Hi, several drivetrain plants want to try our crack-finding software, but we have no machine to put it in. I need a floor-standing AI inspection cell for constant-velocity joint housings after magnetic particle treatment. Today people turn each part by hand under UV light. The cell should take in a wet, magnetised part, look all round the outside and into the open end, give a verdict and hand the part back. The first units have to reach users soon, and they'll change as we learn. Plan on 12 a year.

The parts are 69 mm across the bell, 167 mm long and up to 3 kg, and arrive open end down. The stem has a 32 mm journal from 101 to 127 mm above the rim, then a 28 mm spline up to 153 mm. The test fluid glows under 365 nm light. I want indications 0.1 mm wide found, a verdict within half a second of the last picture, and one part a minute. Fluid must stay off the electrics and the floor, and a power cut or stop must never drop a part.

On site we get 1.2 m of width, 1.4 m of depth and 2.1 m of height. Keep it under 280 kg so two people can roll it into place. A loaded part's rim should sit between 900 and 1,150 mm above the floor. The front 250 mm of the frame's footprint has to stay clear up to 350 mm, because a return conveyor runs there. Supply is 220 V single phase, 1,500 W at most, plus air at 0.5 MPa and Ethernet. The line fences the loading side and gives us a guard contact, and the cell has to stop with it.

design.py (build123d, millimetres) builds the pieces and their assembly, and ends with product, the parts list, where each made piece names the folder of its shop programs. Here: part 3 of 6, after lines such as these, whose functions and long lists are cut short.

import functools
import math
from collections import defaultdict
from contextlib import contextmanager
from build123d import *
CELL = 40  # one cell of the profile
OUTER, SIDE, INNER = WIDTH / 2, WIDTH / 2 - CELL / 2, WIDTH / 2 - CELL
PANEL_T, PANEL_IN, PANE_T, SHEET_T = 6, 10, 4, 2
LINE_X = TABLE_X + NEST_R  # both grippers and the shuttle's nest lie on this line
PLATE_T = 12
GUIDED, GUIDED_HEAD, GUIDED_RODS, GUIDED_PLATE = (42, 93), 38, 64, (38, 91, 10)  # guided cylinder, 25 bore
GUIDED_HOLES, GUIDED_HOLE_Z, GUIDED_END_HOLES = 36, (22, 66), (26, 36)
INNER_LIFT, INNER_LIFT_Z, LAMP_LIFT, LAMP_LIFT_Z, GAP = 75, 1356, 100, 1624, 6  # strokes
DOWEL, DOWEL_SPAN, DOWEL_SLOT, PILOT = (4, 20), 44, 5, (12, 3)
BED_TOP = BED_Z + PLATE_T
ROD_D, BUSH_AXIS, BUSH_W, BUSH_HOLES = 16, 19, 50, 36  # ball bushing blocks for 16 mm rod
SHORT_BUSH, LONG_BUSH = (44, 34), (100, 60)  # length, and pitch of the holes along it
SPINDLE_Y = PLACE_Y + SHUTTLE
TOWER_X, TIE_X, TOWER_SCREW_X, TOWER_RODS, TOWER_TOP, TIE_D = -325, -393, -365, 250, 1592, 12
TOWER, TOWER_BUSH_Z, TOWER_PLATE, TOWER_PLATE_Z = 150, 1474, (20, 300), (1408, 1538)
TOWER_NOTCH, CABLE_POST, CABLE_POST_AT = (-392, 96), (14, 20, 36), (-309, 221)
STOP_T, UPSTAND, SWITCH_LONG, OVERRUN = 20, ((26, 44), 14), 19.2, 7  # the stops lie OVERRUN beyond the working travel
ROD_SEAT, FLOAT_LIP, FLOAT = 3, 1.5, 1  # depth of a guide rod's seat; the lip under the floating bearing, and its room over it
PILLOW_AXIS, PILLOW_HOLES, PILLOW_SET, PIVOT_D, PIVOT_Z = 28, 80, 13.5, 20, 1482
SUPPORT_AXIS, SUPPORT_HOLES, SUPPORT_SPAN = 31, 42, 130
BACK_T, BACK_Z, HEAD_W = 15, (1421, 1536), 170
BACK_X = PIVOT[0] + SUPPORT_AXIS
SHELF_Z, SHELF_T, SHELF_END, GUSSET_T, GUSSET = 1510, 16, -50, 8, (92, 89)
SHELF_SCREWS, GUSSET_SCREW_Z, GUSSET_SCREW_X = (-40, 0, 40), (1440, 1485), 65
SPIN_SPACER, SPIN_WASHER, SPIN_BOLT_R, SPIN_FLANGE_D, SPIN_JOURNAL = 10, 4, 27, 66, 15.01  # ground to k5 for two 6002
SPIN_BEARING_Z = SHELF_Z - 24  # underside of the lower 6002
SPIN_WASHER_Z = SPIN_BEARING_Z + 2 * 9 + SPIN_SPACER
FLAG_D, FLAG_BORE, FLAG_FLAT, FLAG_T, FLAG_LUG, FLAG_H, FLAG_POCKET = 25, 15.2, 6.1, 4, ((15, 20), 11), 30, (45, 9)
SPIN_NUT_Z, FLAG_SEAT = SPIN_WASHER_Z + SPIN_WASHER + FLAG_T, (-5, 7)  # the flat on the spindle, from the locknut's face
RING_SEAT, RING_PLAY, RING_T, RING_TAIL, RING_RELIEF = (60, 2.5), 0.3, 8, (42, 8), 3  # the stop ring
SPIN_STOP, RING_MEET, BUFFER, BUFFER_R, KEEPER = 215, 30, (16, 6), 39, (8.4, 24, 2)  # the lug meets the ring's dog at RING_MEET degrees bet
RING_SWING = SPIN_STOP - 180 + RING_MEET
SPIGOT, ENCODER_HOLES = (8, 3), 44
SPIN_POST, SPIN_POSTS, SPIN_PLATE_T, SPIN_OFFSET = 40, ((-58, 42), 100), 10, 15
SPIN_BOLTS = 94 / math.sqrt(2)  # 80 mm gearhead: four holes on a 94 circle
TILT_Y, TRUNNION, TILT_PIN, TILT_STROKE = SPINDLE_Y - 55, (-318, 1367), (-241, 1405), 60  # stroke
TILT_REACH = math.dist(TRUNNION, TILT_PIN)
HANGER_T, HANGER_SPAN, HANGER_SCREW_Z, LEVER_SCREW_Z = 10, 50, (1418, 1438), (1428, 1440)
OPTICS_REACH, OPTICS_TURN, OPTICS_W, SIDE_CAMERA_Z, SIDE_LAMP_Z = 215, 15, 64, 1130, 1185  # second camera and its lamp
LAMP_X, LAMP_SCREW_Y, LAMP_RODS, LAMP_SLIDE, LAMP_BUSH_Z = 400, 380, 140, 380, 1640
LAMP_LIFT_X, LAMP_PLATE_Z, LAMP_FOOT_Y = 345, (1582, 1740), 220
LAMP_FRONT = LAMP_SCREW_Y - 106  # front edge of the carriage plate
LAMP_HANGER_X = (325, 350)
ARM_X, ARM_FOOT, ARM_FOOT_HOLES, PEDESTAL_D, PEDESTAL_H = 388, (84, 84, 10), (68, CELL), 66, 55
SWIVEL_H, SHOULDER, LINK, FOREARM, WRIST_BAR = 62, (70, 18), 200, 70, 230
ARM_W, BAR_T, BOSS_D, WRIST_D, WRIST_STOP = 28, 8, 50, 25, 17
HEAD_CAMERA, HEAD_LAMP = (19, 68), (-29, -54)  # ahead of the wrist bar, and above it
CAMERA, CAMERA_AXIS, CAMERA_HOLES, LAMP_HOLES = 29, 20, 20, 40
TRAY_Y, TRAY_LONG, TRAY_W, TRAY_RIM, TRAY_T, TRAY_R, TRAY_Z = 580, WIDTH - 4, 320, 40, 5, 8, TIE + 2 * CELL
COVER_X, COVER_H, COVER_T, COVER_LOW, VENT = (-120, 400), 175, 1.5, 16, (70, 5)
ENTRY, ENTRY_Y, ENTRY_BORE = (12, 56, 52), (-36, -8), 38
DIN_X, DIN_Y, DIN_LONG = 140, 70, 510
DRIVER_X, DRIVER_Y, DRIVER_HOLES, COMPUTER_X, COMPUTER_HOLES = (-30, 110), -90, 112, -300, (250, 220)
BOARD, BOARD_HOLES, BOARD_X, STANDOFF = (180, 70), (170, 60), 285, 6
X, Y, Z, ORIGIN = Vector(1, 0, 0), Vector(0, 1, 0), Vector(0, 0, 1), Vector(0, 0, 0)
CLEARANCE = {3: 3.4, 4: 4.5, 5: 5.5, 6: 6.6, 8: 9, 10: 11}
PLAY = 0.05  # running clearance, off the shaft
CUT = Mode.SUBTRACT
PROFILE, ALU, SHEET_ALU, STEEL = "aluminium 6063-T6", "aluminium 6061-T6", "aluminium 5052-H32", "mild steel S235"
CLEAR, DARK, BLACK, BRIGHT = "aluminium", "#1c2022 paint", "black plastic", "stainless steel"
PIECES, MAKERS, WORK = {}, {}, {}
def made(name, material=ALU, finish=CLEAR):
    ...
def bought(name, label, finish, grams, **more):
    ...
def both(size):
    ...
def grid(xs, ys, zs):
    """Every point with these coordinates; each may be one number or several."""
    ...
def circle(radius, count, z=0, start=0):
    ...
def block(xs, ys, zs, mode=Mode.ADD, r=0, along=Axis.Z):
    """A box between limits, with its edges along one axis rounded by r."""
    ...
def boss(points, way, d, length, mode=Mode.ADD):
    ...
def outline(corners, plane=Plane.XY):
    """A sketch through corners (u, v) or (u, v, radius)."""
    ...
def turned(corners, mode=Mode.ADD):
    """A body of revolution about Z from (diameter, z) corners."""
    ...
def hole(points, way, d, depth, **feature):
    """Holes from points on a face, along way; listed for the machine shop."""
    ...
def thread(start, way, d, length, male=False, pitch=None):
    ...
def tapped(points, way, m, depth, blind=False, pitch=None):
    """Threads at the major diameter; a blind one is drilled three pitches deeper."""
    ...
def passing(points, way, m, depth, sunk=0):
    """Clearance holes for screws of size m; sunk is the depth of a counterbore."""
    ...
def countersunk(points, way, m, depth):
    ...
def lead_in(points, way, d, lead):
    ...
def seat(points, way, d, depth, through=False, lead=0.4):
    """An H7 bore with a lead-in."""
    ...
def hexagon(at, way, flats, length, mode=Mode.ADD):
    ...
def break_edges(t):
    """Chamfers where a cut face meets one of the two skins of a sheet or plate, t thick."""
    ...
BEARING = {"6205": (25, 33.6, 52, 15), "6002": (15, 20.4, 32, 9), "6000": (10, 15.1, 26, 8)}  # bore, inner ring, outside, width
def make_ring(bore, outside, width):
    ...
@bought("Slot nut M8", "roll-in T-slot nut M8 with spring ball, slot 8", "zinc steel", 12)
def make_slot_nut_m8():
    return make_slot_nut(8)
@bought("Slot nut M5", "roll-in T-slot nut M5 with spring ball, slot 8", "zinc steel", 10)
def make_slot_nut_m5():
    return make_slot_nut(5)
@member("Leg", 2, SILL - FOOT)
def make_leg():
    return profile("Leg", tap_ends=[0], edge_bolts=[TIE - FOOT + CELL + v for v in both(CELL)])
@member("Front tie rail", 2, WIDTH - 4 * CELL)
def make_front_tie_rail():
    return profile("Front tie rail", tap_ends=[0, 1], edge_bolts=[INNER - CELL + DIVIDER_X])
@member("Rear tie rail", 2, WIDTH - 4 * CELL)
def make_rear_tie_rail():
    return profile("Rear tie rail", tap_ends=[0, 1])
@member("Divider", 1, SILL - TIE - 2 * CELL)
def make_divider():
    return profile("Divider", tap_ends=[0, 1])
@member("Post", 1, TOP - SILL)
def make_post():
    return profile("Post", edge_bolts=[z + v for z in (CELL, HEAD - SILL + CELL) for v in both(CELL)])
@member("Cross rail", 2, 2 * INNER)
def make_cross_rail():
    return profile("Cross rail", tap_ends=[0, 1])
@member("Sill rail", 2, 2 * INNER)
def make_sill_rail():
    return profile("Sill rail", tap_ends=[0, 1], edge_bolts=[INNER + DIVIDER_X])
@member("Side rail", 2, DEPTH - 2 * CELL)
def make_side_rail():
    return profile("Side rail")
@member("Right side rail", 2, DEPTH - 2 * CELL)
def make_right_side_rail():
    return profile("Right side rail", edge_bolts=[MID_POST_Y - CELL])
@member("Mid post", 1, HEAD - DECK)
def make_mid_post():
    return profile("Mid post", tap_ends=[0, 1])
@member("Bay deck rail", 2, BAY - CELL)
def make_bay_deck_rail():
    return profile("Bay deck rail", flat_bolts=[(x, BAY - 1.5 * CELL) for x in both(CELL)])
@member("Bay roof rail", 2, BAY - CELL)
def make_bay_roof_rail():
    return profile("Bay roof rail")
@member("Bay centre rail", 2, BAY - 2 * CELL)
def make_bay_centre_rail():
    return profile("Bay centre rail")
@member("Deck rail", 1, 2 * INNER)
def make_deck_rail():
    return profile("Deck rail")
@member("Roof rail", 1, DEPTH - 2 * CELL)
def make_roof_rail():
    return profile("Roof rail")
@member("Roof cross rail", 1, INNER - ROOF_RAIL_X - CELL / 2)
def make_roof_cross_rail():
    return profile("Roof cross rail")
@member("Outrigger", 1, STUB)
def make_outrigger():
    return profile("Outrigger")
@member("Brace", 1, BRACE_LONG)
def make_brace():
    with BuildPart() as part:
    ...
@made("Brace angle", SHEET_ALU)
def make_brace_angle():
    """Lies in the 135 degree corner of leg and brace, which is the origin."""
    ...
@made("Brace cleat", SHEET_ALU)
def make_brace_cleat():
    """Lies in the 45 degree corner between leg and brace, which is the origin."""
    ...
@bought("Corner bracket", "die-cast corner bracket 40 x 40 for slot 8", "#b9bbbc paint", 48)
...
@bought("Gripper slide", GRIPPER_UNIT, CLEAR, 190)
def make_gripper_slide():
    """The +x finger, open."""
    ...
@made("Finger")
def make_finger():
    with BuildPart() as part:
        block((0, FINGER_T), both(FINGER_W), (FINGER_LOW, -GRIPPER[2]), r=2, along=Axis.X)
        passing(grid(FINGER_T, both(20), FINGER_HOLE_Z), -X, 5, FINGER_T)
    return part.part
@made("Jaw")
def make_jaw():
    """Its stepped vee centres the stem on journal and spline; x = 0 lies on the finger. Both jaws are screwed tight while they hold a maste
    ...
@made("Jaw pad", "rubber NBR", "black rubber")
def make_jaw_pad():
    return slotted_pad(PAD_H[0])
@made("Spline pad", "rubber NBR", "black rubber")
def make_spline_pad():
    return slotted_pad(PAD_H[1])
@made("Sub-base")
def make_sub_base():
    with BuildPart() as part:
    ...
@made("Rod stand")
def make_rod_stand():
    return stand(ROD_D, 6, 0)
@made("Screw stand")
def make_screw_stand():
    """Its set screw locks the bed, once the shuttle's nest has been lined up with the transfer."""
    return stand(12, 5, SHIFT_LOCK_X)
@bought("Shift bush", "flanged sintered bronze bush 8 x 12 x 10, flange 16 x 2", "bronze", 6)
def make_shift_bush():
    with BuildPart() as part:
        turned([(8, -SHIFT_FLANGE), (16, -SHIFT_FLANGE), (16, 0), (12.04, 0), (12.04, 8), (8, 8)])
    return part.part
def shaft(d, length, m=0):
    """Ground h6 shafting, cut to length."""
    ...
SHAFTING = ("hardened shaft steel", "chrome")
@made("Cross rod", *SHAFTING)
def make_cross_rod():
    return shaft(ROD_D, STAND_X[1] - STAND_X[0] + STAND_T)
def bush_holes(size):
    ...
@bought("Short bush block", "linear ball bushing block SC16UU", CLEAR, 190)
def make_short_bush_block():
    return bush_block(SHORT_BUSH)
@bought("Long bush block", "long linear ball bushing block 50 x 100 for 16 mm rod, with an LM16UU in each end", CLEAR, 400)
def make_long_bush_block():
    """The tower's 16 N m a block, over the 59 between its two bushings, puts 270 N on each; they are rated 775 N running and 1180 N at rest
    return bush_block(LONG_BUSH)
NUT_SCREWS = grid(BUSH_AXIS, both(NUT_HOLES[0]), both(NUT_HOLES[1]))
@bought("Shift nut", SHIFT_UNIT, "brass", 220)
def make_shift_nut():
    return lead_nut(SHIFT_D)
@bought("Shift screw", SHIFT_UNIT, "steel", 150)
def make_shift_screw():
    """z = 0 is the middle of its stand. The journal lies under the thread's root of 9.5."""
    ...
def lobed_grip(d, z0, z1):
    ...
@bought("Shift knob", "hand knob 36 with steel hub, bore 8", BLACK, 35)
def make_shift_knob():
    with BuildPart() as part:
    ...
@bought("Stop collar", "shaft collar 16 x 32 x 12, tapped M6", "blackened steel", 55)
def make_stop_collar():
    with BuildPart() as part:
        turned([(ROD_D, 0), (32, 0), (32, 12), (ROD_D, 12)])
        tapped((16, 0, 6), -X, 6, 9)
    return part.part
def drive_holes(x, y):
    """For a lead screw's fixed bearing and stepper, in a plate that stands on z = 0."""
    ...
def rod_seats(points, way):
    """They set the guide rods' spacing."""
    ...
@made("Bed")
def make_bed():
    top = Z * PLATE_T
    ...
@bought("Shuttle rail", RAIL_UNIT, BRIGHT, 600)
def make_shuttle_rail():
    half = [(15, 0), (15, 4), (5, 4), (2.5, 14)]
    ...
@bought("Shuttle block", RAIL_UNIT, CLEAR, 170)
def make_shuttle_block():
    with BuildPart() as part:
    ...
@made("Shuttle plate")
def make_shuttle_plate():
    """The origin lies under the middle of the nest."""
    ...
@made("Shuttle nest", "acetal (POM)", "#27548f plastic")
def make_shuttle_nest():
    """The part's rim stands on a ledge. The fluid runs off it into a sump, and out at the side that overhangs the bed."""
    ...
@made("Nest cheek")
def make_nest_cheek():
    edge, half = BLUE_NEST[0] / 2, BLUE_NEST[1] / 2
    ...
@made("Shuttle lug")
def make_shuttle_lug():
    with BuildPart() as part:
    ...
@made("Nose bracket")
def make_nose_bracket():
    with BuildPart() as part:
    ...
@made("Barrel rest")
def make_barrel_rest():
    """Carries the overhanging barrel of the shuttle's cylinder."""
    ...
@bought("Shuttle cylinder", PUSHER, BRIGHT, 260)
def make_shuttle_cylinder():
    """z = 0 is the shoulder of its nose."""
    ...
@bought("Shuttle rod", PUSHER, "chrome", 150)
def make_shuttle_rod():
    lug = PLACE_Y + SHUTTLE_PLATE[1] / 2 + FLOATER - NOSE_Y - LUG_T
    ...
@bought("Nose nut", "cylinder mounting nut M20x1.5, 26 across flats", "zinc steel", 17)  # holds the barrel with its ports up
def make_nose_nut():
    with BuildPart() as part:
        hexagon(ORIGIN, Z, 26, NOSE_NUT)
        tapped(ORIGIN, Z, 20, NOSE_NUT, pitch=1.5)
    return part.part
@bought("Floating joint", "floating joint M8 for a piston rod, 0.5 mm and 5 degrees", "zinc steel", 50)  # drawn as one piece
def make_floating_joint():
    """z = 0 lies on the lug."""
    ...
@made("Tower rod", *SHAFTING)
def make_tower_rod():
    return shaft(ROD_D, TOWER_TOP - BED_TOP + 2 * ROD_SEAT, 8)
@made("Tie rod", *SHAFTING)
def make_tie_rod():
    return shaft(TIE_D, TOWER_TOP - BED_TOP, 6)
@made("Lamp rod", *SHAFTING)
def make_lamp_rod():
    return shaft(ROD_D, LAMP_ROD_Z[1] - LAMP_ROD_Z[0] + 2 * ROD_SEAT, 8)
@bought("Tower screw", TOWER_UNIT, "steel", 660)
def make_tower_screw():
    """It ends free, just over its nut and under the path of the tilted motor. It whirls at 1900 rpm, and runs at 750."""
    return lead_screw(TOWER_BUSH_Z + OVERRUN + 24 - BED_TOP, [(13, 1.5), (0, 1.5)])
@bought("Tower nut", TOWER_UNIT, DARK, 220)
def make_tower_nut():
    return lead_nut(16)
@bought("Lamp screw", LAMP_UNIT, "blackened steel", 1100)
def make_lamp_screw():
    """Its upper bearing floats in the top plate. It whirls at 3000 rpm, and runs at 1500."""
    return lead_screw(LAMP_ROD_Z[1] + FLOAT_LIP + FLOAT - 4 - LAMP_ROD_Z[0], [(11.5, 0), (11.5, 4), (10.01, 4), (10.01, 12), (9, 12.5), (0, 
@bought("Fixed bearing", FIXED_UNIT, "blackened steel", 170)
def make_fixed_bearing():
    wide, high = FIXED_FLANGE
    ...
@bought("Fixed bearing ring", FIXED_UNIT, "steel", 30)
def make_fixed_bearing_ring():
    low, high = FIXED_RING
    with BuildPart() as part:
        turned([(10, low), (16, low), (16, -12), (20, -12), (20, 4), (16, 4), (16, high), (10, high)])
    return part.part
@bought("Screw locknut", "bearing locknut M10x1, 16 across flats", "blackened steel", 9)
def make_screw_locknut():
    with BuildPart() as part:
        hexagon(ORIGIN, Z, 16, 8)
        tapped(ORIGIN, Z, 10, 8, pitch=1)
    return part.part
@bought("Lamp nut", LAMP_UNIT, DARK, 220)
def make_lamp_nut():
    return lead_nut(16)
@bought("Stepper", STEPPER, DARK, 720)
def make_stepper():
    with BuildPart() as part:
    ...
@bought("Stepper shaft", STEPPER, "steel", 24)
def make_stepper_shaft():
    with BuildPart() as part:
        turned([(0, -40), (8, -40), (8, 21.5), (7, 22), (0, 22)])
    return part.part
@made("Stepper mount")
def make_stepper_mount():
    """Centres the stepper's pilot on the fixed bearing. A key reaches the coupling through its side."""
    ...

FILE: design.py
def coupling(lower, upper):
    with BuildPart() as part:
        turned([(lower, 0), (25, 0), (25, 10), (23, 10), (23, 11), (25, 11), (25, 17), (23, 17), (23, 18), (25, 18), (25, 28), (upper, 28), (upper, 14.5), (0, 14.5), (0, 13.5), (lower, 13.5)])
        for z in (5, 23):
            boss((8.5, -12, z), Y, 5, 6, CUT)
    return part.part


@bought("Slide coupling", "clamp jaw coupling 25 x 28, bores 8, 5 N m", CLEAR, 35)
def make_slide_coupling():
    return coupling(8, 8)


@made("Stop block")
def make_stop_block():
    """Ends the tower's travel on its front rod."""
    with BuildPart() as part:
        block((-28, 17), both(36), (0, STOP_T), r=3)
        seat(Z * STOP_T, -Z, ROD_D, STOP_T, through=True)
        tapped((17, 0, STOP_T / 2), -X, 8, 10.5)
    return part.part


LIMIT_AT = Vector(0, UPSTAND[0][1], STOP_T + OVERRUN - 1)


@made("Dark stop block", ALU, DARK)
def make_dark_stop_block():
    """Its limit switch looks at the side of the bushing block, and trips 6 before the stop; from 100 mm/s a slide halts in 4.5."""
    (near, far), high = UPSTAND
    with BuildPart() as part:
        block(both(34), (-18, far), (0, STOP_T), r=3)
        block(both(34), (near, far), (STOP_T, STOP_T + high), r=3)
        seat(Z * STOP_T, -Z, ROD_D, STOP_T, through=True)
        tapped(LIMIT_AT, -Y, 8, far - near, pitch=1)
        tapped((0, -18, STOP_T / 2), Y, 8, 11.5)
    return part.part


@made("Tower top")
def make_tower_top():
    """The spin motor leans into its notch when the tilted head comes down."""
    (floor, wide), left, right, end = TOWER_NOTCH, TIE_X - 11, TOWER_X + 24, TOWER_RODS / 2 + 15
    half = [(left, end, 2), (right, end, 2), (right, wide / 2, 2), (floor, wide / 2, 6)]
    with BuildPart() as part:
        extrude(outline(half + [(u, -v, r) for u, v, r in half[::-1]]), PLATE_T, dir=Z)
        rod_seats(grid(TOWER_X, both(TOWER_RODS), 0), Z)
        passing(grid(TIE_X, both(TOWER_RODS), 0), Z, 6, PLATE_T)
        passing((CABLE_POST_AT[0], CABLE_POST_AT[1] - SPINDLE_Y, 0), Z, 4, PLATE_T)
    return part.part


@made("Cable post")
def make_cable_post():
    """Stands on the tower's top, with an eye for a cable tie."""
    wide, deep, high = CABLE_POST
    with BuildPart() as part:
        block(both(wide), both(deep), (0, high), r=1, along=Axis.Y)
        tapped(ORIGIN, Z, 4, 9, blind=True)
        hole((0, deep / 2, high / 2), -Y, 6, deep)
    return part.part


TOWER_BUSH_SCREWS = [Vector(0, p.Y + y, p.Z) for y in both(TOWER_RODS) for p in bush_holes(LONG_BUSH)]
ARM_SCREWS = [Vector(0, p.Y, p.Z) for p in NUT_SCREWS]
HANGER_Y = tuple(TILT_Y + v for v in both(HANGER_SPAN))
HANGER_SCREWS = grid(0, [y - SPINDLE_Y for y in HANGER_Y], [z - TOWER_BUSH_Z for z in HANGER_SCREW_Z])


@made("Tower carriage")
def make_tower_carriage():
    """x = 0 lies on the bushing blocks; y and z from the middle between them."""
    thick = TOWER_PLATE[0]
    with BuildPart() as part:
        block((0, thick), both(TOWER_PLATE[1]), [z - TOWER_BUSH_Z for z in TOWER_PLATE_Z], r=2, along=Axis.X)
        passing([p + X * thick for p in TOWER_BUSH_SCREWS + ARM_SCREWS + HANGER_SCREWS], -X, 5, thick, sunk=5.5)
        tapped(grid(thick, both(TOWER_RODS), [PIVOT_Z - TOWER_BUSH_Z + v for v in both(PILLOW_HOLES)]), -X, 8, thick)
    return part.part


@made("Nut arm")
def make_nut_arm():
    long = TOWER_X - TOWER_SCREW_X
    with BuildPart() as part:
        block((-long, 0), both(44), both(40), r=3, along=Axis.X)
        passing(ARM_SCREWS, -X, 5, long)
    return part.part


# ======================================================================== tilting head

PILLOW = "pillow block ball bearing KP004, bore 20"


@bought("Pillow block", PILLOW, "zinc", 130)
def make_pillow_block():
    """The shaft runs along y; the foot lies toward -x."""
    with BuildPart() as part:
        block((-PILLOW_AXIS, 11 - PILLOW_AXIS), both(24), both(100), r=8, along=Axis.X)
        extrude(outline([(-PILLOW_AXIS, -31), (0, -27), (0, 27), (-PILLOW_AXIS, 31)], Plane.XZ), 9, both=True)
        boss(-Y * 10, Y, 55, 20)
        for s in (1, -1):
            boss(Y * s * 10, -Y * s, 42, 3, CUT)
        boss(-Y * 12, Y, 29.1, 24, CUT)
        passing(grid(11 - PILLOW_AXIS, 0, both(PILLOW_HOLES)), -X, 8, 11)
        boss(-Y * 5, Y, 34.1, 10, CUT)
    return part.part


@bought("Pillow ring", PILLOW, "steel", 60)
def make_pillow_ring():
    with BuildPart() as part:
        boss(-Y * 14, Y, 29, 31)
        boss(-Y * 4.95, Y, 34, 9.9)
        boss(-Y * 14, Y, PIVOT_D, 31, CUT)
        for way in (X, Z):
            tapped(Y * PILLOW_SET + way * 14.5, -way, 5, 5)
    return part.part


@made("Pivot shaft", *SHAFTING)
def make_pivot_shaft():
    return shaft(PIVOT_D, TOWER_RODS + 34)


@bought("Shaft support", "shaft support SK20 with screw clamp", CLEAR, 70)
def make_shaft_support():
    with BuildPart() as part:
        block((SUPPORT_AXIS - 10, SUPPORT_AXIS), both(20), both(60))
        block((-20, SUPPORT_AXIS), both(20), both(30), r=2, along=Axis.Y)
        boss(-Y * 10, Y, PIVOT_D - 0.02, 20, CUT)
        block((-20, 0), both(20), both(1.5), CUT)
        boss((-15, 0, -14), Z, 5, 28)  # its clamp screw
        passing(grid(SUPPORT_AXIS - 10, 0, both(SUPPORT_HOLES)), X, 6, 10)
    return part.part


GUSSET_Y = both(HEAD_W - GUSSET_T)
LEVER_Y = TILT_Y - 6.1 - PLATE_T / 2
SUPPORT_SCREWS = grid(0, both(SUPPORT_SPAN), both(SUPPORT_HOLES))
BACK_SHELF_SCREWS = grid(0, SHELF_SCREWS, SHELF_Z + SHELF_T / 2 - PIVOT_Z)
BACK_GUSSET_SCREWS = grid(0, GUSSET_Y, [z - PIVOT_Z for z in GUSSET_SCREW_Z])
BACK_LEVER_SCREWS = grid(0, LEVER_Y - SPINDLE_Y, [z - PIVOT_Z for z in LEVER_SCREW_Z])


@made("Back plate")
def make_back_plate():
    """x = 0 lies on the shaft supports, z = 0 at the height of the pivot."""
    with BuildPart() as part:
        block((0, BACK_T), both(HEAD_W), [z - PIVOT_Z for z in BACK_Z], r=2, along=Axis.X)
        tapped(SUPPORT_SCREWS, X, 6, BACK_T)
        passing(BACK_SHELF_SCREWS, X, 6, BACK_T)
        passing(BACK_GUSSET_SCREWS, X, 4, BACK_T)
        passing(BACK_LEVER_SCREWS, X, 5, BACK_T)
    return part.part


SHELF_BACK = BACK_X + BACK_T - LINE_X
SPIN_POST_AT = grid(SPIN_POSTS[0], both(SPIN_POSTS[1]), 0)
SHELF_GUSSET_SCREWS = grid(SHELF_BACK + GUSSET_SCREW_X, GUSSET_Y, 0)
HOME_AT, HOME_HOLES = Vector(37, 0, 0), grid(0, both(12), 0)
BUFFER_ANGLE = 180 - RING_SWING - math.degrees(math.asin((RING_TAIL[1] + BUFFER[0]) / 2 / BUFFER_R))
BUFFER_AT = [(X * BUFFER_R).rotate(Axis.Z, s * BUFFER_ANGLE) for s in (1, -1)]


@made("Shelf")
def make_shelf():
    """The origin lies on the spindle, in the underside."""
    with BuildPart() as part:
        block((SHELF_BACK, SHELF_END - LINE_X), both(HEAD_W), (0, SHELF_T), r=2)
        seat(ORIGIN, Z, 32, SPIN_WASHER_Z - SHELF_Z)
        hole(ORIGIN, Z, 27, SHELF_T)
        tapped(circle(SPIN_BOLT_R, 4, start=45), Z, 4, SHELF_T)
        hole(Z * SHELF_T, -Z, *FLAG_POCKET, flat=True)
        hole(Z * SHELF_T, -Z, *RING_SEAT, flat=True, lead=0.4)
        lead_in([Z * SHELF_T], -Z, RING_SEAT[0], 0.4)
        tapped(SPIN_POST_AT, Z, 5, SHELF_T)
        hole([p + Z * SHELF_T for p in SPIN_POST_AT], -Z, SPIGOT[0], SPIGOT[1] + 0.5, flat=True)
        tapped(BUFFER_AT, Z, 6, SHELF_T)
        tapped([p + HOME_AT for p in HOME_HOLES], Z, 3, SHELF_T)
        passing(SHELF_GUSSET_SCREWS, Z, 4, SHELF_T)
        tapped(grid(SHELF_BACK, SHELF_SCREWS, SHELF_T / 2), X, 6, 17, blind=True)
    return part.part


@made("Gusset")
def make_gusset():
    """The origin is the corner between back plate and shelf."""
    with BuildPart() as part:
        extrude(outline([(0, 0), (0, -GUSSET[1]), (22, -GUSSET[1], 2), (GUSSET[0], -20, 2), (GUSSET[0], 0)], Plane.XZ), GUSSET_T / 2, both=True)
        tapped(grid(0, 0, [z - SHELF_Z for z in GUSSET_SCREW_Z]), X, 4, 12, blind=True)
        tapped((GUSSET_SCREW_X, 0, 0), -Z, 4, 11, blind=True)
    return part.part


@made("Tilt lever")
def make_tilt_lever():
    """The origin is its pin."""
    back, top = BACK_X - TILT_PIN[0], LEVER_SCREW_Z[1] + 8 - TILT_PIN[1]
    with BuildPart() as part:
        extrude(outline([(back, top), (-4, top, 2), (-12, 14, 2), (-12, -13, 4), (back, -13, 4)], Plane.XZ), PLATE_T / 2, both=True)
        tapped(Y * PLATE_T / 2, -Y, 6, PLATE_T)
        tapped(grid(back, 0, [z - TILT_PIN[1] for z in LEVER_SCREW_Z]), -X, 5, 12, blind=True)
    return part.part


def shoulder_screw(long):
    with BuildPart() as part:
        turned([(0, -10), (6, -10), (6, 0), (8 - PLAY, 0), (8 - PLAY, long + 0.2), (13, long + 0.2), (13, long + 5.7), (0, long + 5.7)])
        hexagon(Z * (long + 5.7), -Z, 4, 3, CUT)
        thread(ORIGIN, -Z, 6, 10, male=True)
    return part.part


@bought("Tilt pin", "shoulder screw ISO 7379 8 x 12, M6", "blackened steel", 14)
def make_tilt_pin():
    return shoulder_screw(12)


@made("Hanger")
def make_hanger():
    """The origin is the trunnion."""
    face, top = TOWER_X + BUSH_AXIS - TRUNNION[0], HANGER_SCREW_Z[1] + 9 - TRUNNION[1]
    with BuildPart() as part:
        extrude(outline([(face, top), (-face, top, 2), (-face, -face, 8), (face, -face, 8)], Plane.XZ), HANGER_T / 2 - PLAY, both=True)
        seat(Y * (HANGER_T / 2 - PLAY), -Y, 12, HANGER_T - 2 * PLAY, through=True)
        tapped(grid(face, 0, [z - TRUNNION[1] for z in HANGER_SCREW_Z]), -X, 5, 13, blind=True)
    return part.part


@bought("Trunnion bush", "wrapped plain bush 10 x 12 x 8, PTFE-lined", "bronze", 2)
def make_trunnion_bush():
    return make_ring(10, 12.05, 8)


TILTER = "trunnion air cylinder, 32 bore, 60 stroke, with rod eye"
TILT_PORTS = grid(21, 0, (-18, -92))


@bought("Tilt cylinder", TILTER, BRIGHT, 330)
def make_tilt_cylinder():
    """The rod leaves along +z, and the trunnions lie on y."""
    with BuildPart() as part:
        turned([(0, 20), (24, 20), (24, 10), (39, 10), (39, -26), (36, -26), (36, -84), (39, -84), (39, -98), (35, -101), (0, -101)])
        block(both(26), both(HANGER_SPAN - HANGER_T), both(18), r=2, along=Axis.Y)
        boss(-Y * (HANGER_SPAN + HANGER_T) / 2, Y, 10 - PLAY, HANGER_SPAN + HANGER_T)
        boss(TILT_PORTS, -X, 12, 5)
        block((-23, -16.5), both(8), (-84, -11))
        block((-23, -19), both(4), (-84, -11), CUT)
        boss(-Z * 10, -Z, 32, TILT_STROKE + 14, CUT)
        boss(-Z * 10, Z, 12, 30, CUT)
        tapped(TILT_PORTS, -X, 5, 4.5)
    return part.part


@bought("Tilt rod", TILTER, "chrome", 170)
def make_tilt_rod():
    back = -10 - TILT_STROKE
    with BuildPart() as part:
        turned([(0, back - 14), (32 - PLAY, back - 14), (32 - PLAY, back), (12 - PLAY, back), (12 - PLAY, TILT_REACH - 8), (0, TILT_REACH - 8)])
        hexagon(Z * (TILT_REACH - 32), Z, 15, 12)
        boss((0, -6, TILT_REACH), Y, 22, 12)
        boss((0, -7, TILT_REACH), Y, 8, 14, CUT)
    return part.part


@made("Spin housing")
def make_spin_housing():
    return bearing_housing("6002", SHELF_Z - SPIN_BEARING_Z, 3, SPIN_FLANGE_D, SPIN_BOLT_R, 4)


SPINDLE_Z, SHELF_TOP = INNER_LIFT_Z + INNER_LIFT + GUIDED_HEAD, SHELF_Z + SHELF_T

@made("Spin spindle", "alloy steel 42CrMo4", "nickel")
def make_spin_spindle():
    """z = 0 lies on the inner lift, which its pilot centres. The bar is bought quenched and tempered."""
    shoulder, nut, (d, high) = SPIN_BEARING_Z - SPINDLE_Z, SPIN_NUT_Z - SPINDLE_Z, PILOT
    with BuildPart() as part:
        turned([(0, -high), (d - 1, -high), (d - 0.02, 0.5 - high), (d - 0.02, 0), (55, 0), (56, 0.5), (56, 6), (19, 6), (19, shoulder), (SPIN_JOURNAL, shoulder), (SPIN_JOURNAL, nut - 7),
                (13, nut - 7), (13, nut - 4.5), (15, nut - 4.5), (15, nut + 5.5), (13, nut + 6.5), (12, nut + 6.5), (12, nut + 19.5), (11, nut + 20), (0, nut + 20)])  # M15x1
        passing([p + Z * 6 for p in END_HOLES], -Z, 5, 6)
        block((FLAG_FLAT, 8), both(16), [nut + z for z in FLAG_SEAT], CUT)  # carries the home flag over its whole thickness
    return part.part


@made("Spin spacer", "steel C45", "blackened steel")
def make_spin_spacer():
    return spacer(15.2, 20, SPIN_SPACER)


@made("Spin ring")  # between the outer rings
def make_spin_ring():
    return spacer(27, 32 - PLAY, SPIN_SPACER)


@made("Spin washer", "steel C45", "blackened steel")
def make_spin_washer():
    return spacer(15.2, 20, SPIN_WASHER)


@made("Home flag", STEEL, "zinc steel")
def make_home_flag():
    """Clocked by a flat, and clamped under the locknut. Its lug passes the home switch at 3 mm, and takes the stop ring along from 150 degrees on."""
    r, ((near, far), wide) = FLAG_D / 2, FLAG_LUG
    half = [(-r, r, r - 0.5), (8, r, 8), (far + 0.5, wide / 2 + 0.5, 1)]
    with BuildPart() as part:
        extrude(outline(half + [(u, -v, k) for u, v, k in half[::-1]]), FLAG_T, dir=Z)
        block((near, far), both(wide), (FLAG_T, FLAG_H), r=1)
        hole(ORIGIN, Z, 13, FLAG_T)
        with BuildSketch():
            Circle(FLAG_BORE / 2)
            split(bisect_by=Plane.YZ.offset(FLAG_FLAT + PLAY), keep=Keep.BOTTOM)
            fillet([v for v in vertices() if abs(v.Y) > 1], 2.2)
        extrude(amount=FLAG_T, mode=CUT)
    return part.part


RING_D = RING_SEAT[0] - RING_PLAY


@made("Stop ring", STEEL, "blackened steel")
def make_stop_ring():
    """Lies greased in the shelf, about the spindle's own axis, so that the flag's lug always meets its dog flank on flank, wherever it was left.
    Its tail ends the turn on a buffer at 215 degrees each way, before the hoses are taut."""
    ((near, far), wide), (reach, tail) = FLAG_LUG, RING_TAIL
    flank = [Vector(u, -wide / 2).rotate(Axis.Z, RING_MEET) for u in (near - 0.5, far + 5)]
    with BuildPart() as part:
        with BuildSketch():
            Circle(RING_D / 2)
            Circle(FLAG_POCKET[0] / 2, mode=CUT)
            add(outline([(-p.X, p.Y) for p in flank] + [(-p.X, -p.Y) for p in flank[::-1]]))
            add(outline([(-far - 5, tail / 2), (-reach, tail / 2, 1), (-reach, -tail / 2, 1), (-far - 5, -tail / 2)]))
        extrude(amount=RING_T)
        WORK["blank"] = part.part
        block((-reach, 0.5 - RING_D / 2), both(2 * tail), (0, RING_RELIEF), CUT)  # the tail passes over the shelf
    return part.part


@bought("Buffer pin", "shoulder screw 8 x 8, M6", "blackened steel", 12)
def make_buffer_pin():
    return shoulder_screw(BUFFER[1] + KEEPER[2])


@bought("Stop buffer", "polyurethane buffer sleeve 8 x 16 x 6, 90 Shore A", "black rubber", 1, material="TPU")
def make_stop_buffer():
    return make_ring(8, *BUFFER)


@bought("Keeper washer", "large washer ISO 7093 8.4 x 24 x 2", "zinc steel", 6)  # overhangs the stop ring, and keeps it in its seat
def make_keeper_washer():
    return make_ring(*KEEPER)


@bought("Spin locknut", "bearing locknut KM2, M15x1", "blackened steel", 10)
def make_spin_locknut():
    return locknut(15, 25, 21, 5)


@bought("Spin coupling", "clamp jaw coupling 25 x 28, bores 12 and 10, 9 N m", "blackened steel", 60)
def make_spin_coupling():
    return coupling(12, 10)


@made("Spin post")
def make_spin_post():
    """Its spigots centre the motor's plate over the shelf."""
    d, high = SPIGOT
    end = [(CLEARANCE[5], -high), (d - 0.6, -high), (d - PLAY, 0.3 - high), (d - PLAY, 0), (11.4, 0), (12, 0.3)]
    with BuildPart() as part:
        turned(end + [(u, SPIN_POST - z) for u, z in end[::-1]])
    return part.part


SPIN_MOTOR_SCREWS = grid([v - SPIN_OFFSET for v in both(SPIN_BOLTS)], both(SPIN_BOLTS), 0)


@made("Spin motor plate")
def make_spin_motor_plate():
    with BuildPart() as part:
        block((SPIN_POSTS[0][0] - 8, SHELF_END - LINE_X), both(SPIN_POSTS[1] + 16), (0, SPIN_PLATE_T), r=2)
        seat(Z * SPIN_PLATE_T, -Z, 30, SPIN_PLATE_T)
        passing(SPIN_POST_AT + SPIN_MOTOR_SCREWS, Z, 5, SPIN_PLATE_T)
        hole(SPIN_POST_AT, Z, SPIGOT[0], SPIGOT[1] + 0.5, flat=True)
    return part.part


SPIN_MOTOR = "reversible motor 220 V 25 W with brake, tail shaft, thermal protector and 90:1 gearhead, 17 rpm, 8 N m"
ENCODER_AT, ENCODER_SCREWS = Vector(-SPIN_OFFSET, 0, 187), grid(0, both(ENCODER_HOLES), 0)


@bought("Spin motor", SPIN_MOTOR, "#25262b paint", 2500)
def make_spin_motor():
    """The origin lies on its shaft, which is off the middle."""
    x = [v - SPIN_OFFSET for v in both(80)]
    with BuildPart() as part:
        block(x, both(80), (0, 56), r=7)
        block(x, both(80), (57, 65), r=7)
        boss(-X * SPIN_OFFSET, Z, 77, 140)
        with BuildSketch(Plane.XY.offset(135)):
            with Locations((-SPIN_OFFSET, 0)):
                RegularPolygon(39, 8, major_radius=False, rotation=22.5)
        extrude(amount=52)
        boss(ORIGIN, -Z, 30 - PLAY, 3)
        boss(-Z * 3, Z, 10 + PLAY, 33, CUT)
        tapped(SPIN_MOTOR_SCREWS, Z, 5, 14)
        tapped([p + ENCODER_AT for p in ENCODER_SCREWS], -Z, 3, 7)
    return part.part


@bought("Spin motor shaft", SPIN_MOTOR, "steel", 33)
def make_spin_motor_shaft():
    with BuildPart() as part:
        turned([(0, 30), (10, 30), (10, -31.5), (9, -32), (0, -32)])
    return part.part


@bought("Spin encoder", "multi-turn absolute magnetic encoder 36 mm, 24 V, RS-485 with trigger output, with its magnet for the motor's tail shaft", BLACK, 45, material="PBT-GF30")
def make_spin_encoder():
    with BuildPart() as part:
        block(both(12), both(ENCODER_HOLES + 10), (0, 3), r=4)
        boss(ORIGIN, Z, 36, 14)
        boss(Z * 8, X, 9, 24)
        passing(ENCODER_SCREWS, Z, 3, 3)
    return part.part


@bought("Switch spacer", "spacer sleeve 6 x 3.2 x 6, steel", "zinc steel", 1)  # the stop ring turns under the switch
def make_switch_spacer():
    return make_ring(3.2, 6, STANDOFF)


@bought("Home switch", "square inductive switch 24 V, 5 mm", "#d9d4c4 plastic", 25, material="ABS")
def make_home_switch():
    with BuildPart() as part:
        block((-14, 16), both(22), (0, 22), r=2)
        passing([p + Z * 22 for p in HOME_HOLES], -Z, 3, 22)
    return part.part


# ======================================================================== optics

CAMERA_SCREWS, LAMP_SCREWS = grid(both(CAMERA_HOLES), both(CAMERA_HOLES), 0), grid(both(LAMP_HOLES), 0, 0)
SPOT, VISOR_X, VISOR_W, VISOR_EYE, VISOR_SCREWS = (66, 40, 40), (-1, 37), 36, 26, grid((6, 22), 0, 0)


@bought("Camera", "industrial camera 12 MP, C-mount, PoE 4 W", "#b4b6b4 paint", 70)
def make_camera():
    """Its mounting face is z = 0, and it looks along +x."""
    with BuildPart() as part:
        block(both(CAMERA), both(CAMERA), [CAMERA_AXIS + v for v in both(CAMERA)], r=2, along=Axis.X)
        block(both(CAMERA - 2), both(CAMERA - 2), (0, CAMERA_AXIS), r=2)
        boss((CAMERA / 2, 0, CAMERA_AXIS), X, 28, 10)
        boss((-CAMERA / 2, 0, CAMERA_AXIS), -X, 12, 8)
        tapped(CAMERA_SCREWS, Z, 3, 6)
        tapped((CAMERA / 2 + 10, 0, CAMERA_AXIS), -X, 25.4, 5, pitch=0.794)  # C-mount, 1-32 UN
    return part.part


@bought("Lens", "C-mount lens 25 mm, near limit 100 mm, with UV blocking filter", "#141517 paint", 110)
def make_lens():
    with BuildPart() as part:
        turned([(0, -4), (25.4, -4), (25.4, 0), (30, 0), (30, 8), (35, 8), (35, 16), (33, 16), (33, 18), (35, 18), (35, 26), (33, 26), (33, 29), (38, 29), (38, 52), (33, 52), (30, 48), (0, 49)])
        thread(ORIGIN, -Z, 25.4, 4, male=True, pitch=0.794)
    return part.part


@bought("Side lens", "C-mount lens 12 mm with focus set by the camera, with UV blocking filter", "#141517 paint", 90)
def make_side_lens():
    """At 160 it covers 170 of height, 0.04 mm a pixel: the bell as it turns in the jaws, and the stem each time the part is set down, three times a turn."""
    with BuildPart() as part:
        turned([(0, -4), (25.4, -4), (25.4, 0), (30, 0), (30, 8), (35, 8), (35, 24), (33, 24), (33, 28), (36, 28), (36, 40), (32, 40), (29, 37), (0, 38)])
        thread(ORIGIN, -Z, 25.4, 4, male=True, pitch=0.794)
    return part.part


def uv_lamp(long, wide, high):
    """Its mounting face is z = 0, and it shines along +x."""
    with BuildPart() as part:
        block(both(long), both(wide), (0, high), r=4, along=Axis.X)
        for k in range(5):
            block((5 - long / 2 + 5 * k, 7 - long / 2 + 5 * k), both(wide), (high - 4, high), CUT)
        boss((long / 2, 0, high / 2), -X, high - 8, 2, CUT)
        boss((-long / 2, 0, high / 2), -X, 10, 6)
        tapped(LAMP_SCREWS, Z, 5, 10)
        tapped([Vector(p.X, -wide / 2, high / 2) for p in VISOR_SCREWS], Y, 3, 7)
    return part.part


@bought("Spot lamp", "UV-A LED spot 365 nm, 24 V 10 W, 90 degree beam, with filter glass", "#17181a paint", 190)
def make_spot_lamp():
    return uv_lamp(*SPOT)


@bought("Flood lamp", "UV-A LED flood 365 nm, 24 V 25 W, with filter glass", "#17181a paint", 420)
def make_flood_lamp():
    return uv_lamp(104, 48, 48)


@made("Lamp visor", SHEET_ALU)
def make_lamp_visor():
    """Lies on the side of the arm's lamp, and keeps its stray light off the lens."""
    t, (rear, front) = SHEET_T, VISOR_X
    with BuildPart() as part:
        extrude(outline([(rear, 0), (front - t, 0, t), (front - t, -SPOT[1]), (front, -SPOT[1]), (front, t, 2 * t), (rear, t)], Plane.XZ), VISOR_W / 2, both=True)
        passing(VISOR_SCREWS, Z, 3, t)
        hole((front, 0, -SPOT[1] / 2), -X, VISOR_EYE, t)
    return part.part


@made("Optics stand", ALU, DARK)
def make_optics_stand():
    with BuildPart() as part:
        block(both(OPTICS_W), (0, PLATE_T), (0, SIDE_LAMP_Z + 20 - BED_TOP), r=2, along=Axis.Y)
        passing([Vector(p.X, PLATE_T, p.Y + SIDE_CAMERA_Z - BED_TOP) for p in CAMERA_SCREWS], -Y, 3, PLATE_T)
        passing([Vector(p.X, PLATE_T, SIDE_LAMP_Z - BED_TOP) for p in LAMP_SCREWS], -Y, 5, PLATE_T)
        tapped(grid(both(40), PLATE_T / 2, 0), Z, 6, 15, blind=True)
    return part.part


@made("Lamp foot")
def make_lamp_foot():
    """The origin lies on the lead screw."""
    with BuildPart() as part:
        block((-34, INNER - LAMP_X), both(LAMP_FOOT_Y + CELL), (0, PLATE_T), r=3)
        drive_holes(0, 0)
        rod_seats(grid(0, both(LAMP_RODS), PLATE_T), -Z)
        tapped(grid(INNER - CELL / 2 - LAMP_X, both(LAMP_FOOT_Y), PLATE_T), -Z, 8, PLATE_T)
    return part.part


@made("Lamp top", ALU, DARK)
def make_lamp_top():
    with BuildPart() as part:
        block((LAMP_HANGER_X[0] - LAMP_X - 12, 24), both(LAMP_RODS + 30), (0, PLATE_T), r=3)
        seat(Z * PLATE_T, -Z, BEARING["6000"][2], PLATE_T - FLOAT_LIP)
        hole(ORIGIN, Z, 22, PLATE_T)
        rod_seats(grid(0, both(LAMP_RODS), 0), Z)
        passing(grid([x - LAMP_X for x in LAMP_HANGER_X], 0, 0), Z, 5, PLATE_T, sunk=5.5)
    return part.part


LAMP_BUSH_SCREWS = [Vector(0, p.Y + y, p.Z) for y in both(LAMP_RODS) for p in bush_holes(LONG_BUSH)] + ARM_SCREWS
LAMP_EDGE_Z, LAMP_PLATE_X = (1634, 1726), LAMP_X - BUSH_AXIS - PLATE_T


@made("Lamp carriage", ALU, DARK)
def make_lamp_carriage():
    front = LAMP_FRONT - LAMP_SCREW_Y
    with BuildPart() as part:
        block((0, PLATE_T), (front, LAMP_RODS / 2 + BUSH_W / 2 + 2), [z - LAMP_BUSH_Z for z in LAMP_PLATE_Z], r=2, along=Axis.X)
        passing(LAMP_BUSH_SCREWS, X, 5, PLATE_T)
        tapped(grid(PLATE_T / 2, front, [z - LAMP_BUSH_Z for z in LAMP_EDGE_Z]), Y, 5, 12, blind=True)
    return part.part

LAMP_EDGE_SCREWS = grid(LAMP_PLATE_X + PLATE_T / 2 - LAMP_LIFT_X, 0, [z - LAMP_LIFT_Z for z in LAMP_EDGE_Z])


@made("Lamp bracket", ALU, DARK)
def make_lamp_bracket():
    with BuildPart() as part:
        block(both(GUIDED[1] + 6), (0, PLATE_T), (0, LAMP_PLATE_Z[1] - LAMP_LIFT_Z), r=2, along=Axis.Y)
        passing(LAMP_EDGE_SCREWS, Y, 5, PLATE_T, sunk=5.5)
        tapped(grid(both(GUIDED_HOLES), 0, GUIDED_HOLE_Z), Y, 5, PLATE_T)
    return part.part


HOLDER_X, HOLDER_FRONT, HOLDER_REAR, HOLDER_DROP, HOLDER_T, HOLDER_R, FLOOD_AT = (-46, 82), -32, 24, 60, 3, 4, (14, -34)


@made("Lamp holder", SHEET_ALU)
def make_lamp_holder():
    """Hangs under the lamp lift's plate, whose middle is the origin; the lamp is screwed behind its front flange."""
    t, front = HOLDER_T, HOLDER_FRONT
    with BuildPart() as part:
        extrude(outline([(HOLDER_REAR, 0), (front, 0, HOLDER_R + t), (front, -HOLDER_DROP), (front + t, -HOLDER_DROP), (front + t, -t, HOLDER_R), (HOLDER_REAR, -t)],
                        Plane.YZ.offset(HOLDER_X[0])), HOLDER_X[1] - HOLDER_X[0], dir=X)
        passing([Vector(p.Y, p.X, 0) for p in END_HOLES], -Z, 5, t)
        passing([Vector(FLOOD_AT[0] + p.X, front, FLOOD_AT[1]) for p in LAMP_SCREWS], Y, 5, t)
    return part.part


# ======================================================================== camera arm

ARM = "#1b2526 paint"
ARM_FOOT_SCREWS = grid(both(ARM_FOOT_HOLES[0]), both(ARM_FOOT_HOLES[1]), 0)


@made("Arm foot", ALU, ARM)
def make_arm_foot():
    with BuildPart() as part:
        block(both(ARM_FOOT[0]), both(ARM_FOOT[1]), (0, ARM_FOOT[2]), r=12)
        passing([p + Z * ARM_FOOT[2] for p in ARM_FOOT_SCREWS], -Z, 5, ARM_FOOT[2])
        countersunk(circle(20, 3), Z, 6, ARM_FOOT[2])
    return part.part


@made("Pedestal", ALU, ARM)
def make_pedestal():
    top = PEDESTAL_H + SWIVEL_H - 1  # the post stays short of the knob, so that the knob squeezes
    with BuildPart() as part:
        turned([(0, 0), (PEDESTAL_D, 0), (PEDESTAL_D, 34), (PEDESTAL_D - 4, 36), (PEDESTAL_D - 4, PEDESTAL_H - 3), (PEDESTAL_D - 10, PEDESTAL_H), (20 - PLAY, PEDESTAL_H),
                (20 - PLAY, top - 0.5), (19, top), (0, top)])
        tapped(Z * top, -Z, 8, 26, blind=True)
        tapped(circle(20, 3), Z, 6, 13, blind=True)
    return part.part


def pivot_hole(u, thick):
    hole((u[0], thick / 2, u[1]), -Y, 8.1, thick)


@made("Swivel", ALU, ARM)
def make_swivel():
    """The arm heads toward -x."""
    reach, rise = SHOULDER
    with BuildPart() as part:
        with BuildSketch(Plane.XZ):
            Polygon((15, 0), (15, SWIVEL_H), (-15, SWIVEL_H), (-15, 32), (-reach, 32), (-reach, 0), align=None)
            with Locations((-reach, rise)):
                Circle(BOSS_D / 2)
            fillet([v for v in vertices() if -reach < v.X < -14 and v.Y < 33], 4)
        extrude(amount=ARM_W / 2, both=True)
        pivot_hole((-reach, rise), ARM_W)
        seat(ORIGIN, Z, 22, SWIVEL_H, through=True)
    return part.part


@bought("Swivel bush", "wrapped plain bush 20 x 22 x 50, PTFE-lined", "bronze", 25)
def make_swivel_bush():
    return make_ring(20, 22.06, 50)


@bought("Wrist bush", "wrapped plain bush 14 x 16 x 25, PTFE-lined", "bronze", 9)
def make_wrist_bush():
    return make_ring(14, 16.06, 25)


def dog_bone(length, ends, waist, thick):
    with BuildSketch(Plane.XZ, mode=Mode.PRIVATE) as face:
        with Locations((-length / 2, 0)):
            Rectangle(length, waist)
        for x, d in zip((0, -length), ends):
            with Locations((x, 0)):
                Circle(d / 2)
        fillet([v for v in face.vertices() if abs(abs(v.Y) - waist / 2) < 0.01], 8)
    extrude(face.sketch, thick / 2, both=True)


@made("Link bar", ALU, ARM)
def make_link_bar():
    with BuildPart() as part:
        dog_bone(LINK, (BOSS_D, BOSS_D), 30, BAR_T)
        for x in (0, -LINK):
            pivot_hole((x, 0), BAR_T)
    return part.part


@made("Forearm", ALU, ARM)
def make_forearm():
    with BuildPart() as part:
        dog_bone(FOREARM, (BOSS_D, 34), 26, ARM_W)
        pivot_hole((0, 0), ARM_W)
        seat((-FOREARM, ARM_W / 2, 0), -Y, 16, ARM_W, through=True)
        tapped((WRIST_STOP - FOREARM, ARM_W / 2, 0), -Y, 4, 10, blind=True)  # stop screw, to spare the cables
    return part.part


@made("Wrist bar", ALU, ARM)
def make_wrist_bar():
    """Its shoulder is z = 0; the pin stays short of the knob."""
    with BuildPart() as part:
        turned([(0, 1 - ARM_W), (13, 1 - ARM_W), (14 - PLAY, 1.5 - ARM_W), (14 - PLAY, 0), (WRIST_D - 1, 0), (WRIST_D, 0.5), (WRIST_D, WRIST_BAR - 0.5),
                (WRIST_D - 1, WRIST_BAR), (0, WRIST_BAR)])
        tapped(Z * (1 - ARM_W), Z, 8, 22, blind=True)
        tapped(grid(both(14), 0, WRIST_BAR), -Z, 4, 10, blind=True)
        tapped((0, WRIST_D / 2, 4), -Y, 4, 10, blind=True)
    return part.part


@made("Head plate", ALU, ARM)
def make_head_plate():
    """The optics look along -x, and stand on its -y face."""
    (ahead, above), (lamp_ahead, below) = HEAD_CAMERA, HEAD_LAMP
    with BuildPart() as part:
        extrude(outline([(-14, below - 12, 4), (30 - lamp_ahead, below - 12, 4), (30 - lamp_ahead, below + 14, 4), (16 - ahead, above - 30, 10), (16 - ahead, above + 16, 4),
                         (-15 - ahead, above + 16, 4), (-15 - ahead, above - 30, 10), (-14, 0, 10)], Plane.XZ), BAR_T, dir=Y)
        passing(grid(both(14), BAR_T, 0), -Y, 4, BAR_T)
        passing([Vector(p.X - ahead, BAR_T, p.Y + above) for p in CAMERA_SCREWS], -Y, 3, BAR_T)
        passing([Vector(p.X - lamp_ahead, BAR_T, below) for p in LAMP_SCREWS], -Y, 5, BAR_T)
    return part.part


def knob(d, stud):
    """Its hub bears on z = 0."""
    with BuildPart() as part:
        turned([(0, -stud), (7, -stud), (8, 0.5 - stud), (8, 0), (26, 0), (28, 6), (d - 6, 8), (d - 6, 20), (d - 14, 23), (14, 23), (14, 21), (11, 21), (11, 26), (0, 26)])
        lobed_grip(d + 2, 8, 19)
        thread(ORIGIN, -Z, 8, stud, male=True)
    return part.part


@bought("Clamp knob", "hand knob 54 with stud M8x55", "#22302f plastic", 60, material="PA6")
def make_clamp_knob():
    return knob(54, 55)


@bought("Flange nut", "serrated flange nut DIN 6923 M8", "zinc steel", 7)  # it stands still while the knob turns
def make_flange_nut():
    with BuildPart() as part:
        turned([(0, 0), (17.9, 0), (17.9, 1.2), (13, 2.4), (0, 2.4)])
        hexagon(ORIGIN, Z, 13, 8)
        tapped(ORIGIN, Z, 8, 8)
    return part.part


@bought("Lock knob", "hand knob 58 with stud M8x20", "#22302f plastic", 50, material="PA6")
def make_lock_knob():
    return knob(58, 20)


@bought("Wrist knob", "hand knob 36 with stud M8x20", BLACK, 25, material="PA6")
def make_wrist_knob():
    return knob(36, 20)


# ======================================================================== air and controls

DIN_SCREWS = grid([DIN_X + v for v in (-225, 0, 225)], DIN_Y, 0)
DRIVER_SCREWS = grid(both(DRIVER_HOLES), 0, 0)
BOARD_SCREWS = grid(both(BOARD_HOLES[0]), both(BOARD_HOLES[1]), 0)
COMPUTER_SCREWS = grid(both(COMPUTER_HOLES[0]), both(COMPUTER_HOLES[1]), 0)
TRAY_SCREWS = grid(both(2 * SIDE), both(TRAY_W - 60), 0)
COVER_SCREWS = grid((COVER_X[0] + 40, COVER_X[1] - 40), 0, 28)
EARTH_AT, COVER_EARTH_AT = Vector(385, 125, 0), Vector(350, TRAY_W / 2, 140)
ENTRY_AT = [Pos(x, y, 0) * Rot(Z=turn) for x, y, turn in zip(COVER_X, ENTRY_Y, (0, 180))]
ENTRY_SCREWS = grid(15, both(44), 0)


@made("Control tray", SHEET_ALU)
def make_control_tray():
    t, half = TRAY_T, TRAY_W / 2
    side = [(half, 0, TRAY_R + t), (half, TRAY_RIM), (half - t, TRAY_RIM), (half - t, t, TRAY_R)]
    with BuildPart() as part:
        extrude(outline(side + [(-c[0], *c[1:]) for c in side[::-1]], Plane.YZ), TRAY_LONG / 2, both=True)
        break_edges(t)
        passing(TRAY_SCREWS, Z, 5, t)
        tapped(DIN_SCREWS + [EARTH_AT] + [p + Vector(x, DRIVER_Y, 0) for x in DRIVER_X for p in DRIVER_SCREWS] + [p + X * COMPUTER_X for p in COMPUTER_SCREWS]
               + [(at * Pos(p)).position for at in ENTRY_AT for p in ENTRY_SCREWS], Z, 4, t)
        tapped([p + Vector(BOARD_X, DRIVER_Y, 0) for p in BOARD_SCREWS], Z, 3, t)
        for s in (1, -1):
            tapped([p + Y * s * half for p in COVER_SCREWS], -Y * s, 4, t)
    return part.part


VENTS = grid([sum(COVER_X) / 2 + 20 * k for k in range(-8, 9)], 0, 100)
COVER_RELIEF = 4 * COVER_T


def cover_end(entry_y):
    """(y, z) round the lower edge of an end wall: past the tray's bends, and over the cable entry."""
    side, low, (left, right) = TRAY_W / 2 - COVER_RELIEF, TRAY_T + 1, (entry_y + v for v in both(ENTRY[1] + 2))
    return [(-side, low + TRAY_R), (TRAY_R - side, low), (left, low), (left, low + ENTRY[2]), (right, low + ENTRY[2]), (right, low), (side - TRAY_R, low), (side, low + TRAY_R)]


@made("Control cover", "steel DC01", "#cfd0cc paint")
def make_control_cover():
    """Its top is shut against drips from the parts, and its sides have the vents. It lifts off over the cables."""
    t, half, (x0, x1) = COVER_T, TRAY_W / 2, COVER_X
    hoop = lambda a, b, low: [(a, low), (a, COVER_H - t, t), (b, COVER_H - t, t), (b, low), (b + t, low), (b + t, COVER_H, 2 * t), (a - t, COVER_H, 2 * t), (a - t, low)]
    side, bend = half - COVER_RELIEF, COVER_H - 4 * t
    with BuildPart() as part:
        extrude(outline(hoop(-half, half, COVER_LOW), Plane.YZ.offset(x0 + COVER_RELIEF)), x1 - x0 - 2 * COVER_RELIEF, dir=X)
        extrude(outline(hoop(x0, x1, bend), Plane.XZ), side, both=True)
        for x, y in zip((x0 - t, x1), ENTRY_Y):
            extrude(outline([(-side, bend), *cover_end(y), (side, bend)], Plane.YZ.offset(x)), t, dir=X)
        with BuildSketch(Plane.XZ):
            with Locations(*[(p.X, p.Z) for p in VENTS]):
                SlotOverall(*VENT, rotation=90)
        extrude(amount=half + t, both=True, mode=CUT)
        break_edges(t)
        for s in (1, -1):
            passing([p + Y * s * half for p in COVER_SCREWS], Y * s, 4, t)
        passing(COVER_EARTH_AT, Y, 4, t)
    return part.part


@bought("Cable entry", "split cable entry with grommets and strain relief for ten cables", BLACK, 35, material="PA6 V0")
def make_cable_entry():
    """Stands in the cover's end wall, with its foot inside."""
    thick, wide, high = ENTRY
    with BuildPart() as part:
        block(both(thick), both(wide), (0, high), r=2)
        block((0, 22), both(wide), (0, 3), r=2)
        boss((-thick / 2, 0, high / 2), X, ENTRY_BORE, thick, CUT)  # a grommet for each cable fills this window
        passing(ENTRY_SCREWS, Z, 4, 3)
    return part.part


DIN_HALF = [(13.5, 0), (13.5, 6.5), (17.5, 6.5), (17.5, 7.5), (12.5, 7.5), (12.5, 1)]  # EN 60715 top hat 35 x 7.5


@bought("DIN rail", "top-hat rail EN 60715 35 x 7.5, 510 long", "zinc steel", 160)
def make_din_rail():
    with BuildPart() as part:
        extrude(outline(DIN_HALF + [(-u, v) for u, v in DIN_HALF[::-1]], Plane.YZ), DIN_LONG / 2, both=True)
        passing([p - Vector(DIN_X, DIN_Y, 0) for p in DIN_SCREWS], Z, 4, 1)
    return part.part


def rail_device(wide, long, high):
    """Clips over the top-hat rail; terminals lie on the shoulders at both ends."""
    with BuildPart() as part:
        block((0, wide), both(long), (3, high - 16))
        block((0, wide), both(long - 36), (3, high), r=1.5, along=Axis.X)
        block((0, wide), both(31), (3, 7.5), CUT)
        block((0, wide), both(35), (6.5, 7.5), CUT)
        count = int(wide // 9)
        boss(grid([wide * (k + 0.5) / count for k in range(count)], both(long - 18), high - 16), -Z, 5, 4, CUT)
    return part.part


DEVICES = {"Breaker": (36, 84, 74), "Motor breaker": (18, 84, 74), "Contactor": (45, 78, 86), "Power supply": (63, 125, 120), "Safety relay": (23, 100, 114),
           "Controller": (150, 90, 82), "Motor relay": (23, 90, 100), "Brake relay": (9, 90, 80), "Lamp relay": (19, 90, 90), "Terminal row": (72, 56, 50)}


@bought("Breaker", "isolating circuit breaker 2 pole 230 V C10 with 30 mA RCD, rail clip", "#dcdcd6 plastic", 220, material="PC V0")
def make_breaker():
    return rail_device(*DEVICES["Breaker"])


@bought("Motor breaker", "circuit breaker 1P+N 230 V C2, rail clip", "#dcdcd6 plastic", 110, material="PC V0")
def make_motor_breaker():
    return rail_device(*DEVICES["Motor breaker"])


@bought("Contactor", "safety contactor, four poles 230 V 9 A with mirror contact, coil 24 V, rail clip", "#3b3d40 plastic", 330, material="PC V0")
def make_contactor():
    return rail_device(*DEVICES["Contactor"])


@bought("Power supply", "power supply 220 V to 24 V 10 A 240 W, fused, rail clip", CLEAR, 1000)
def make_power_supply():
    return rail_device(*DEVICES["Power supply"])


@bought("Safety relay", "two-channel safety relay 24 V with monitored manual reset and signal contact, rail clip", "#e3c322 plastic", 190, material="PC V0")
def make_safety_relay():
    return rail_device(*DEVICES["Safety relay"])


@bought("Controller", "PLC 24 V, 32 inputs, 32 transistor outputs, two pulse axes, RS-485, Modbus TCP, rail clip", "#4a4d52 plastic", 650, material="PC V0")
def make_controller():
    return rail_device(*DEVICES["Controller"])


@bought("Motor relay", "reversing motor relay 230 V 2 A with brake output and run capacitor, rail clip", "#2f6b4f plastic", 210, material="PC V0")
def make_motor_relay():
    return rail_device(*DEVICES["Motor relay"])


@bought("Brake relay", "solid-state relay 230 V 1 A, input 24 V, rail clip", "#2f6b4f plastic", 40, material="PC V0")
def make_brake_relay():
    """Lets off the brake of the table's motor while that stands, so that the index pin can pull the table in."""
    return rail_device(*DEVICES["Brake relay"])


@bought("Lamp relay", "three solid-state relays 24 V 3 A in one housing, rail clip", "#2f6b4f plastic", 90, material="PC V0")
def make_lamp_relay():
    return rail_device(*DEVICES["Lamp relay"])


@bought("Terminal row", "terminal blocks 2.5 mm2 with four earth blocks and four fuse blocks, rail clip", "#8d9092 plastic", 130, material="PA6 V0")
def make_terminal_row():
    return rail_device(*DEVICES["Terminal row"])
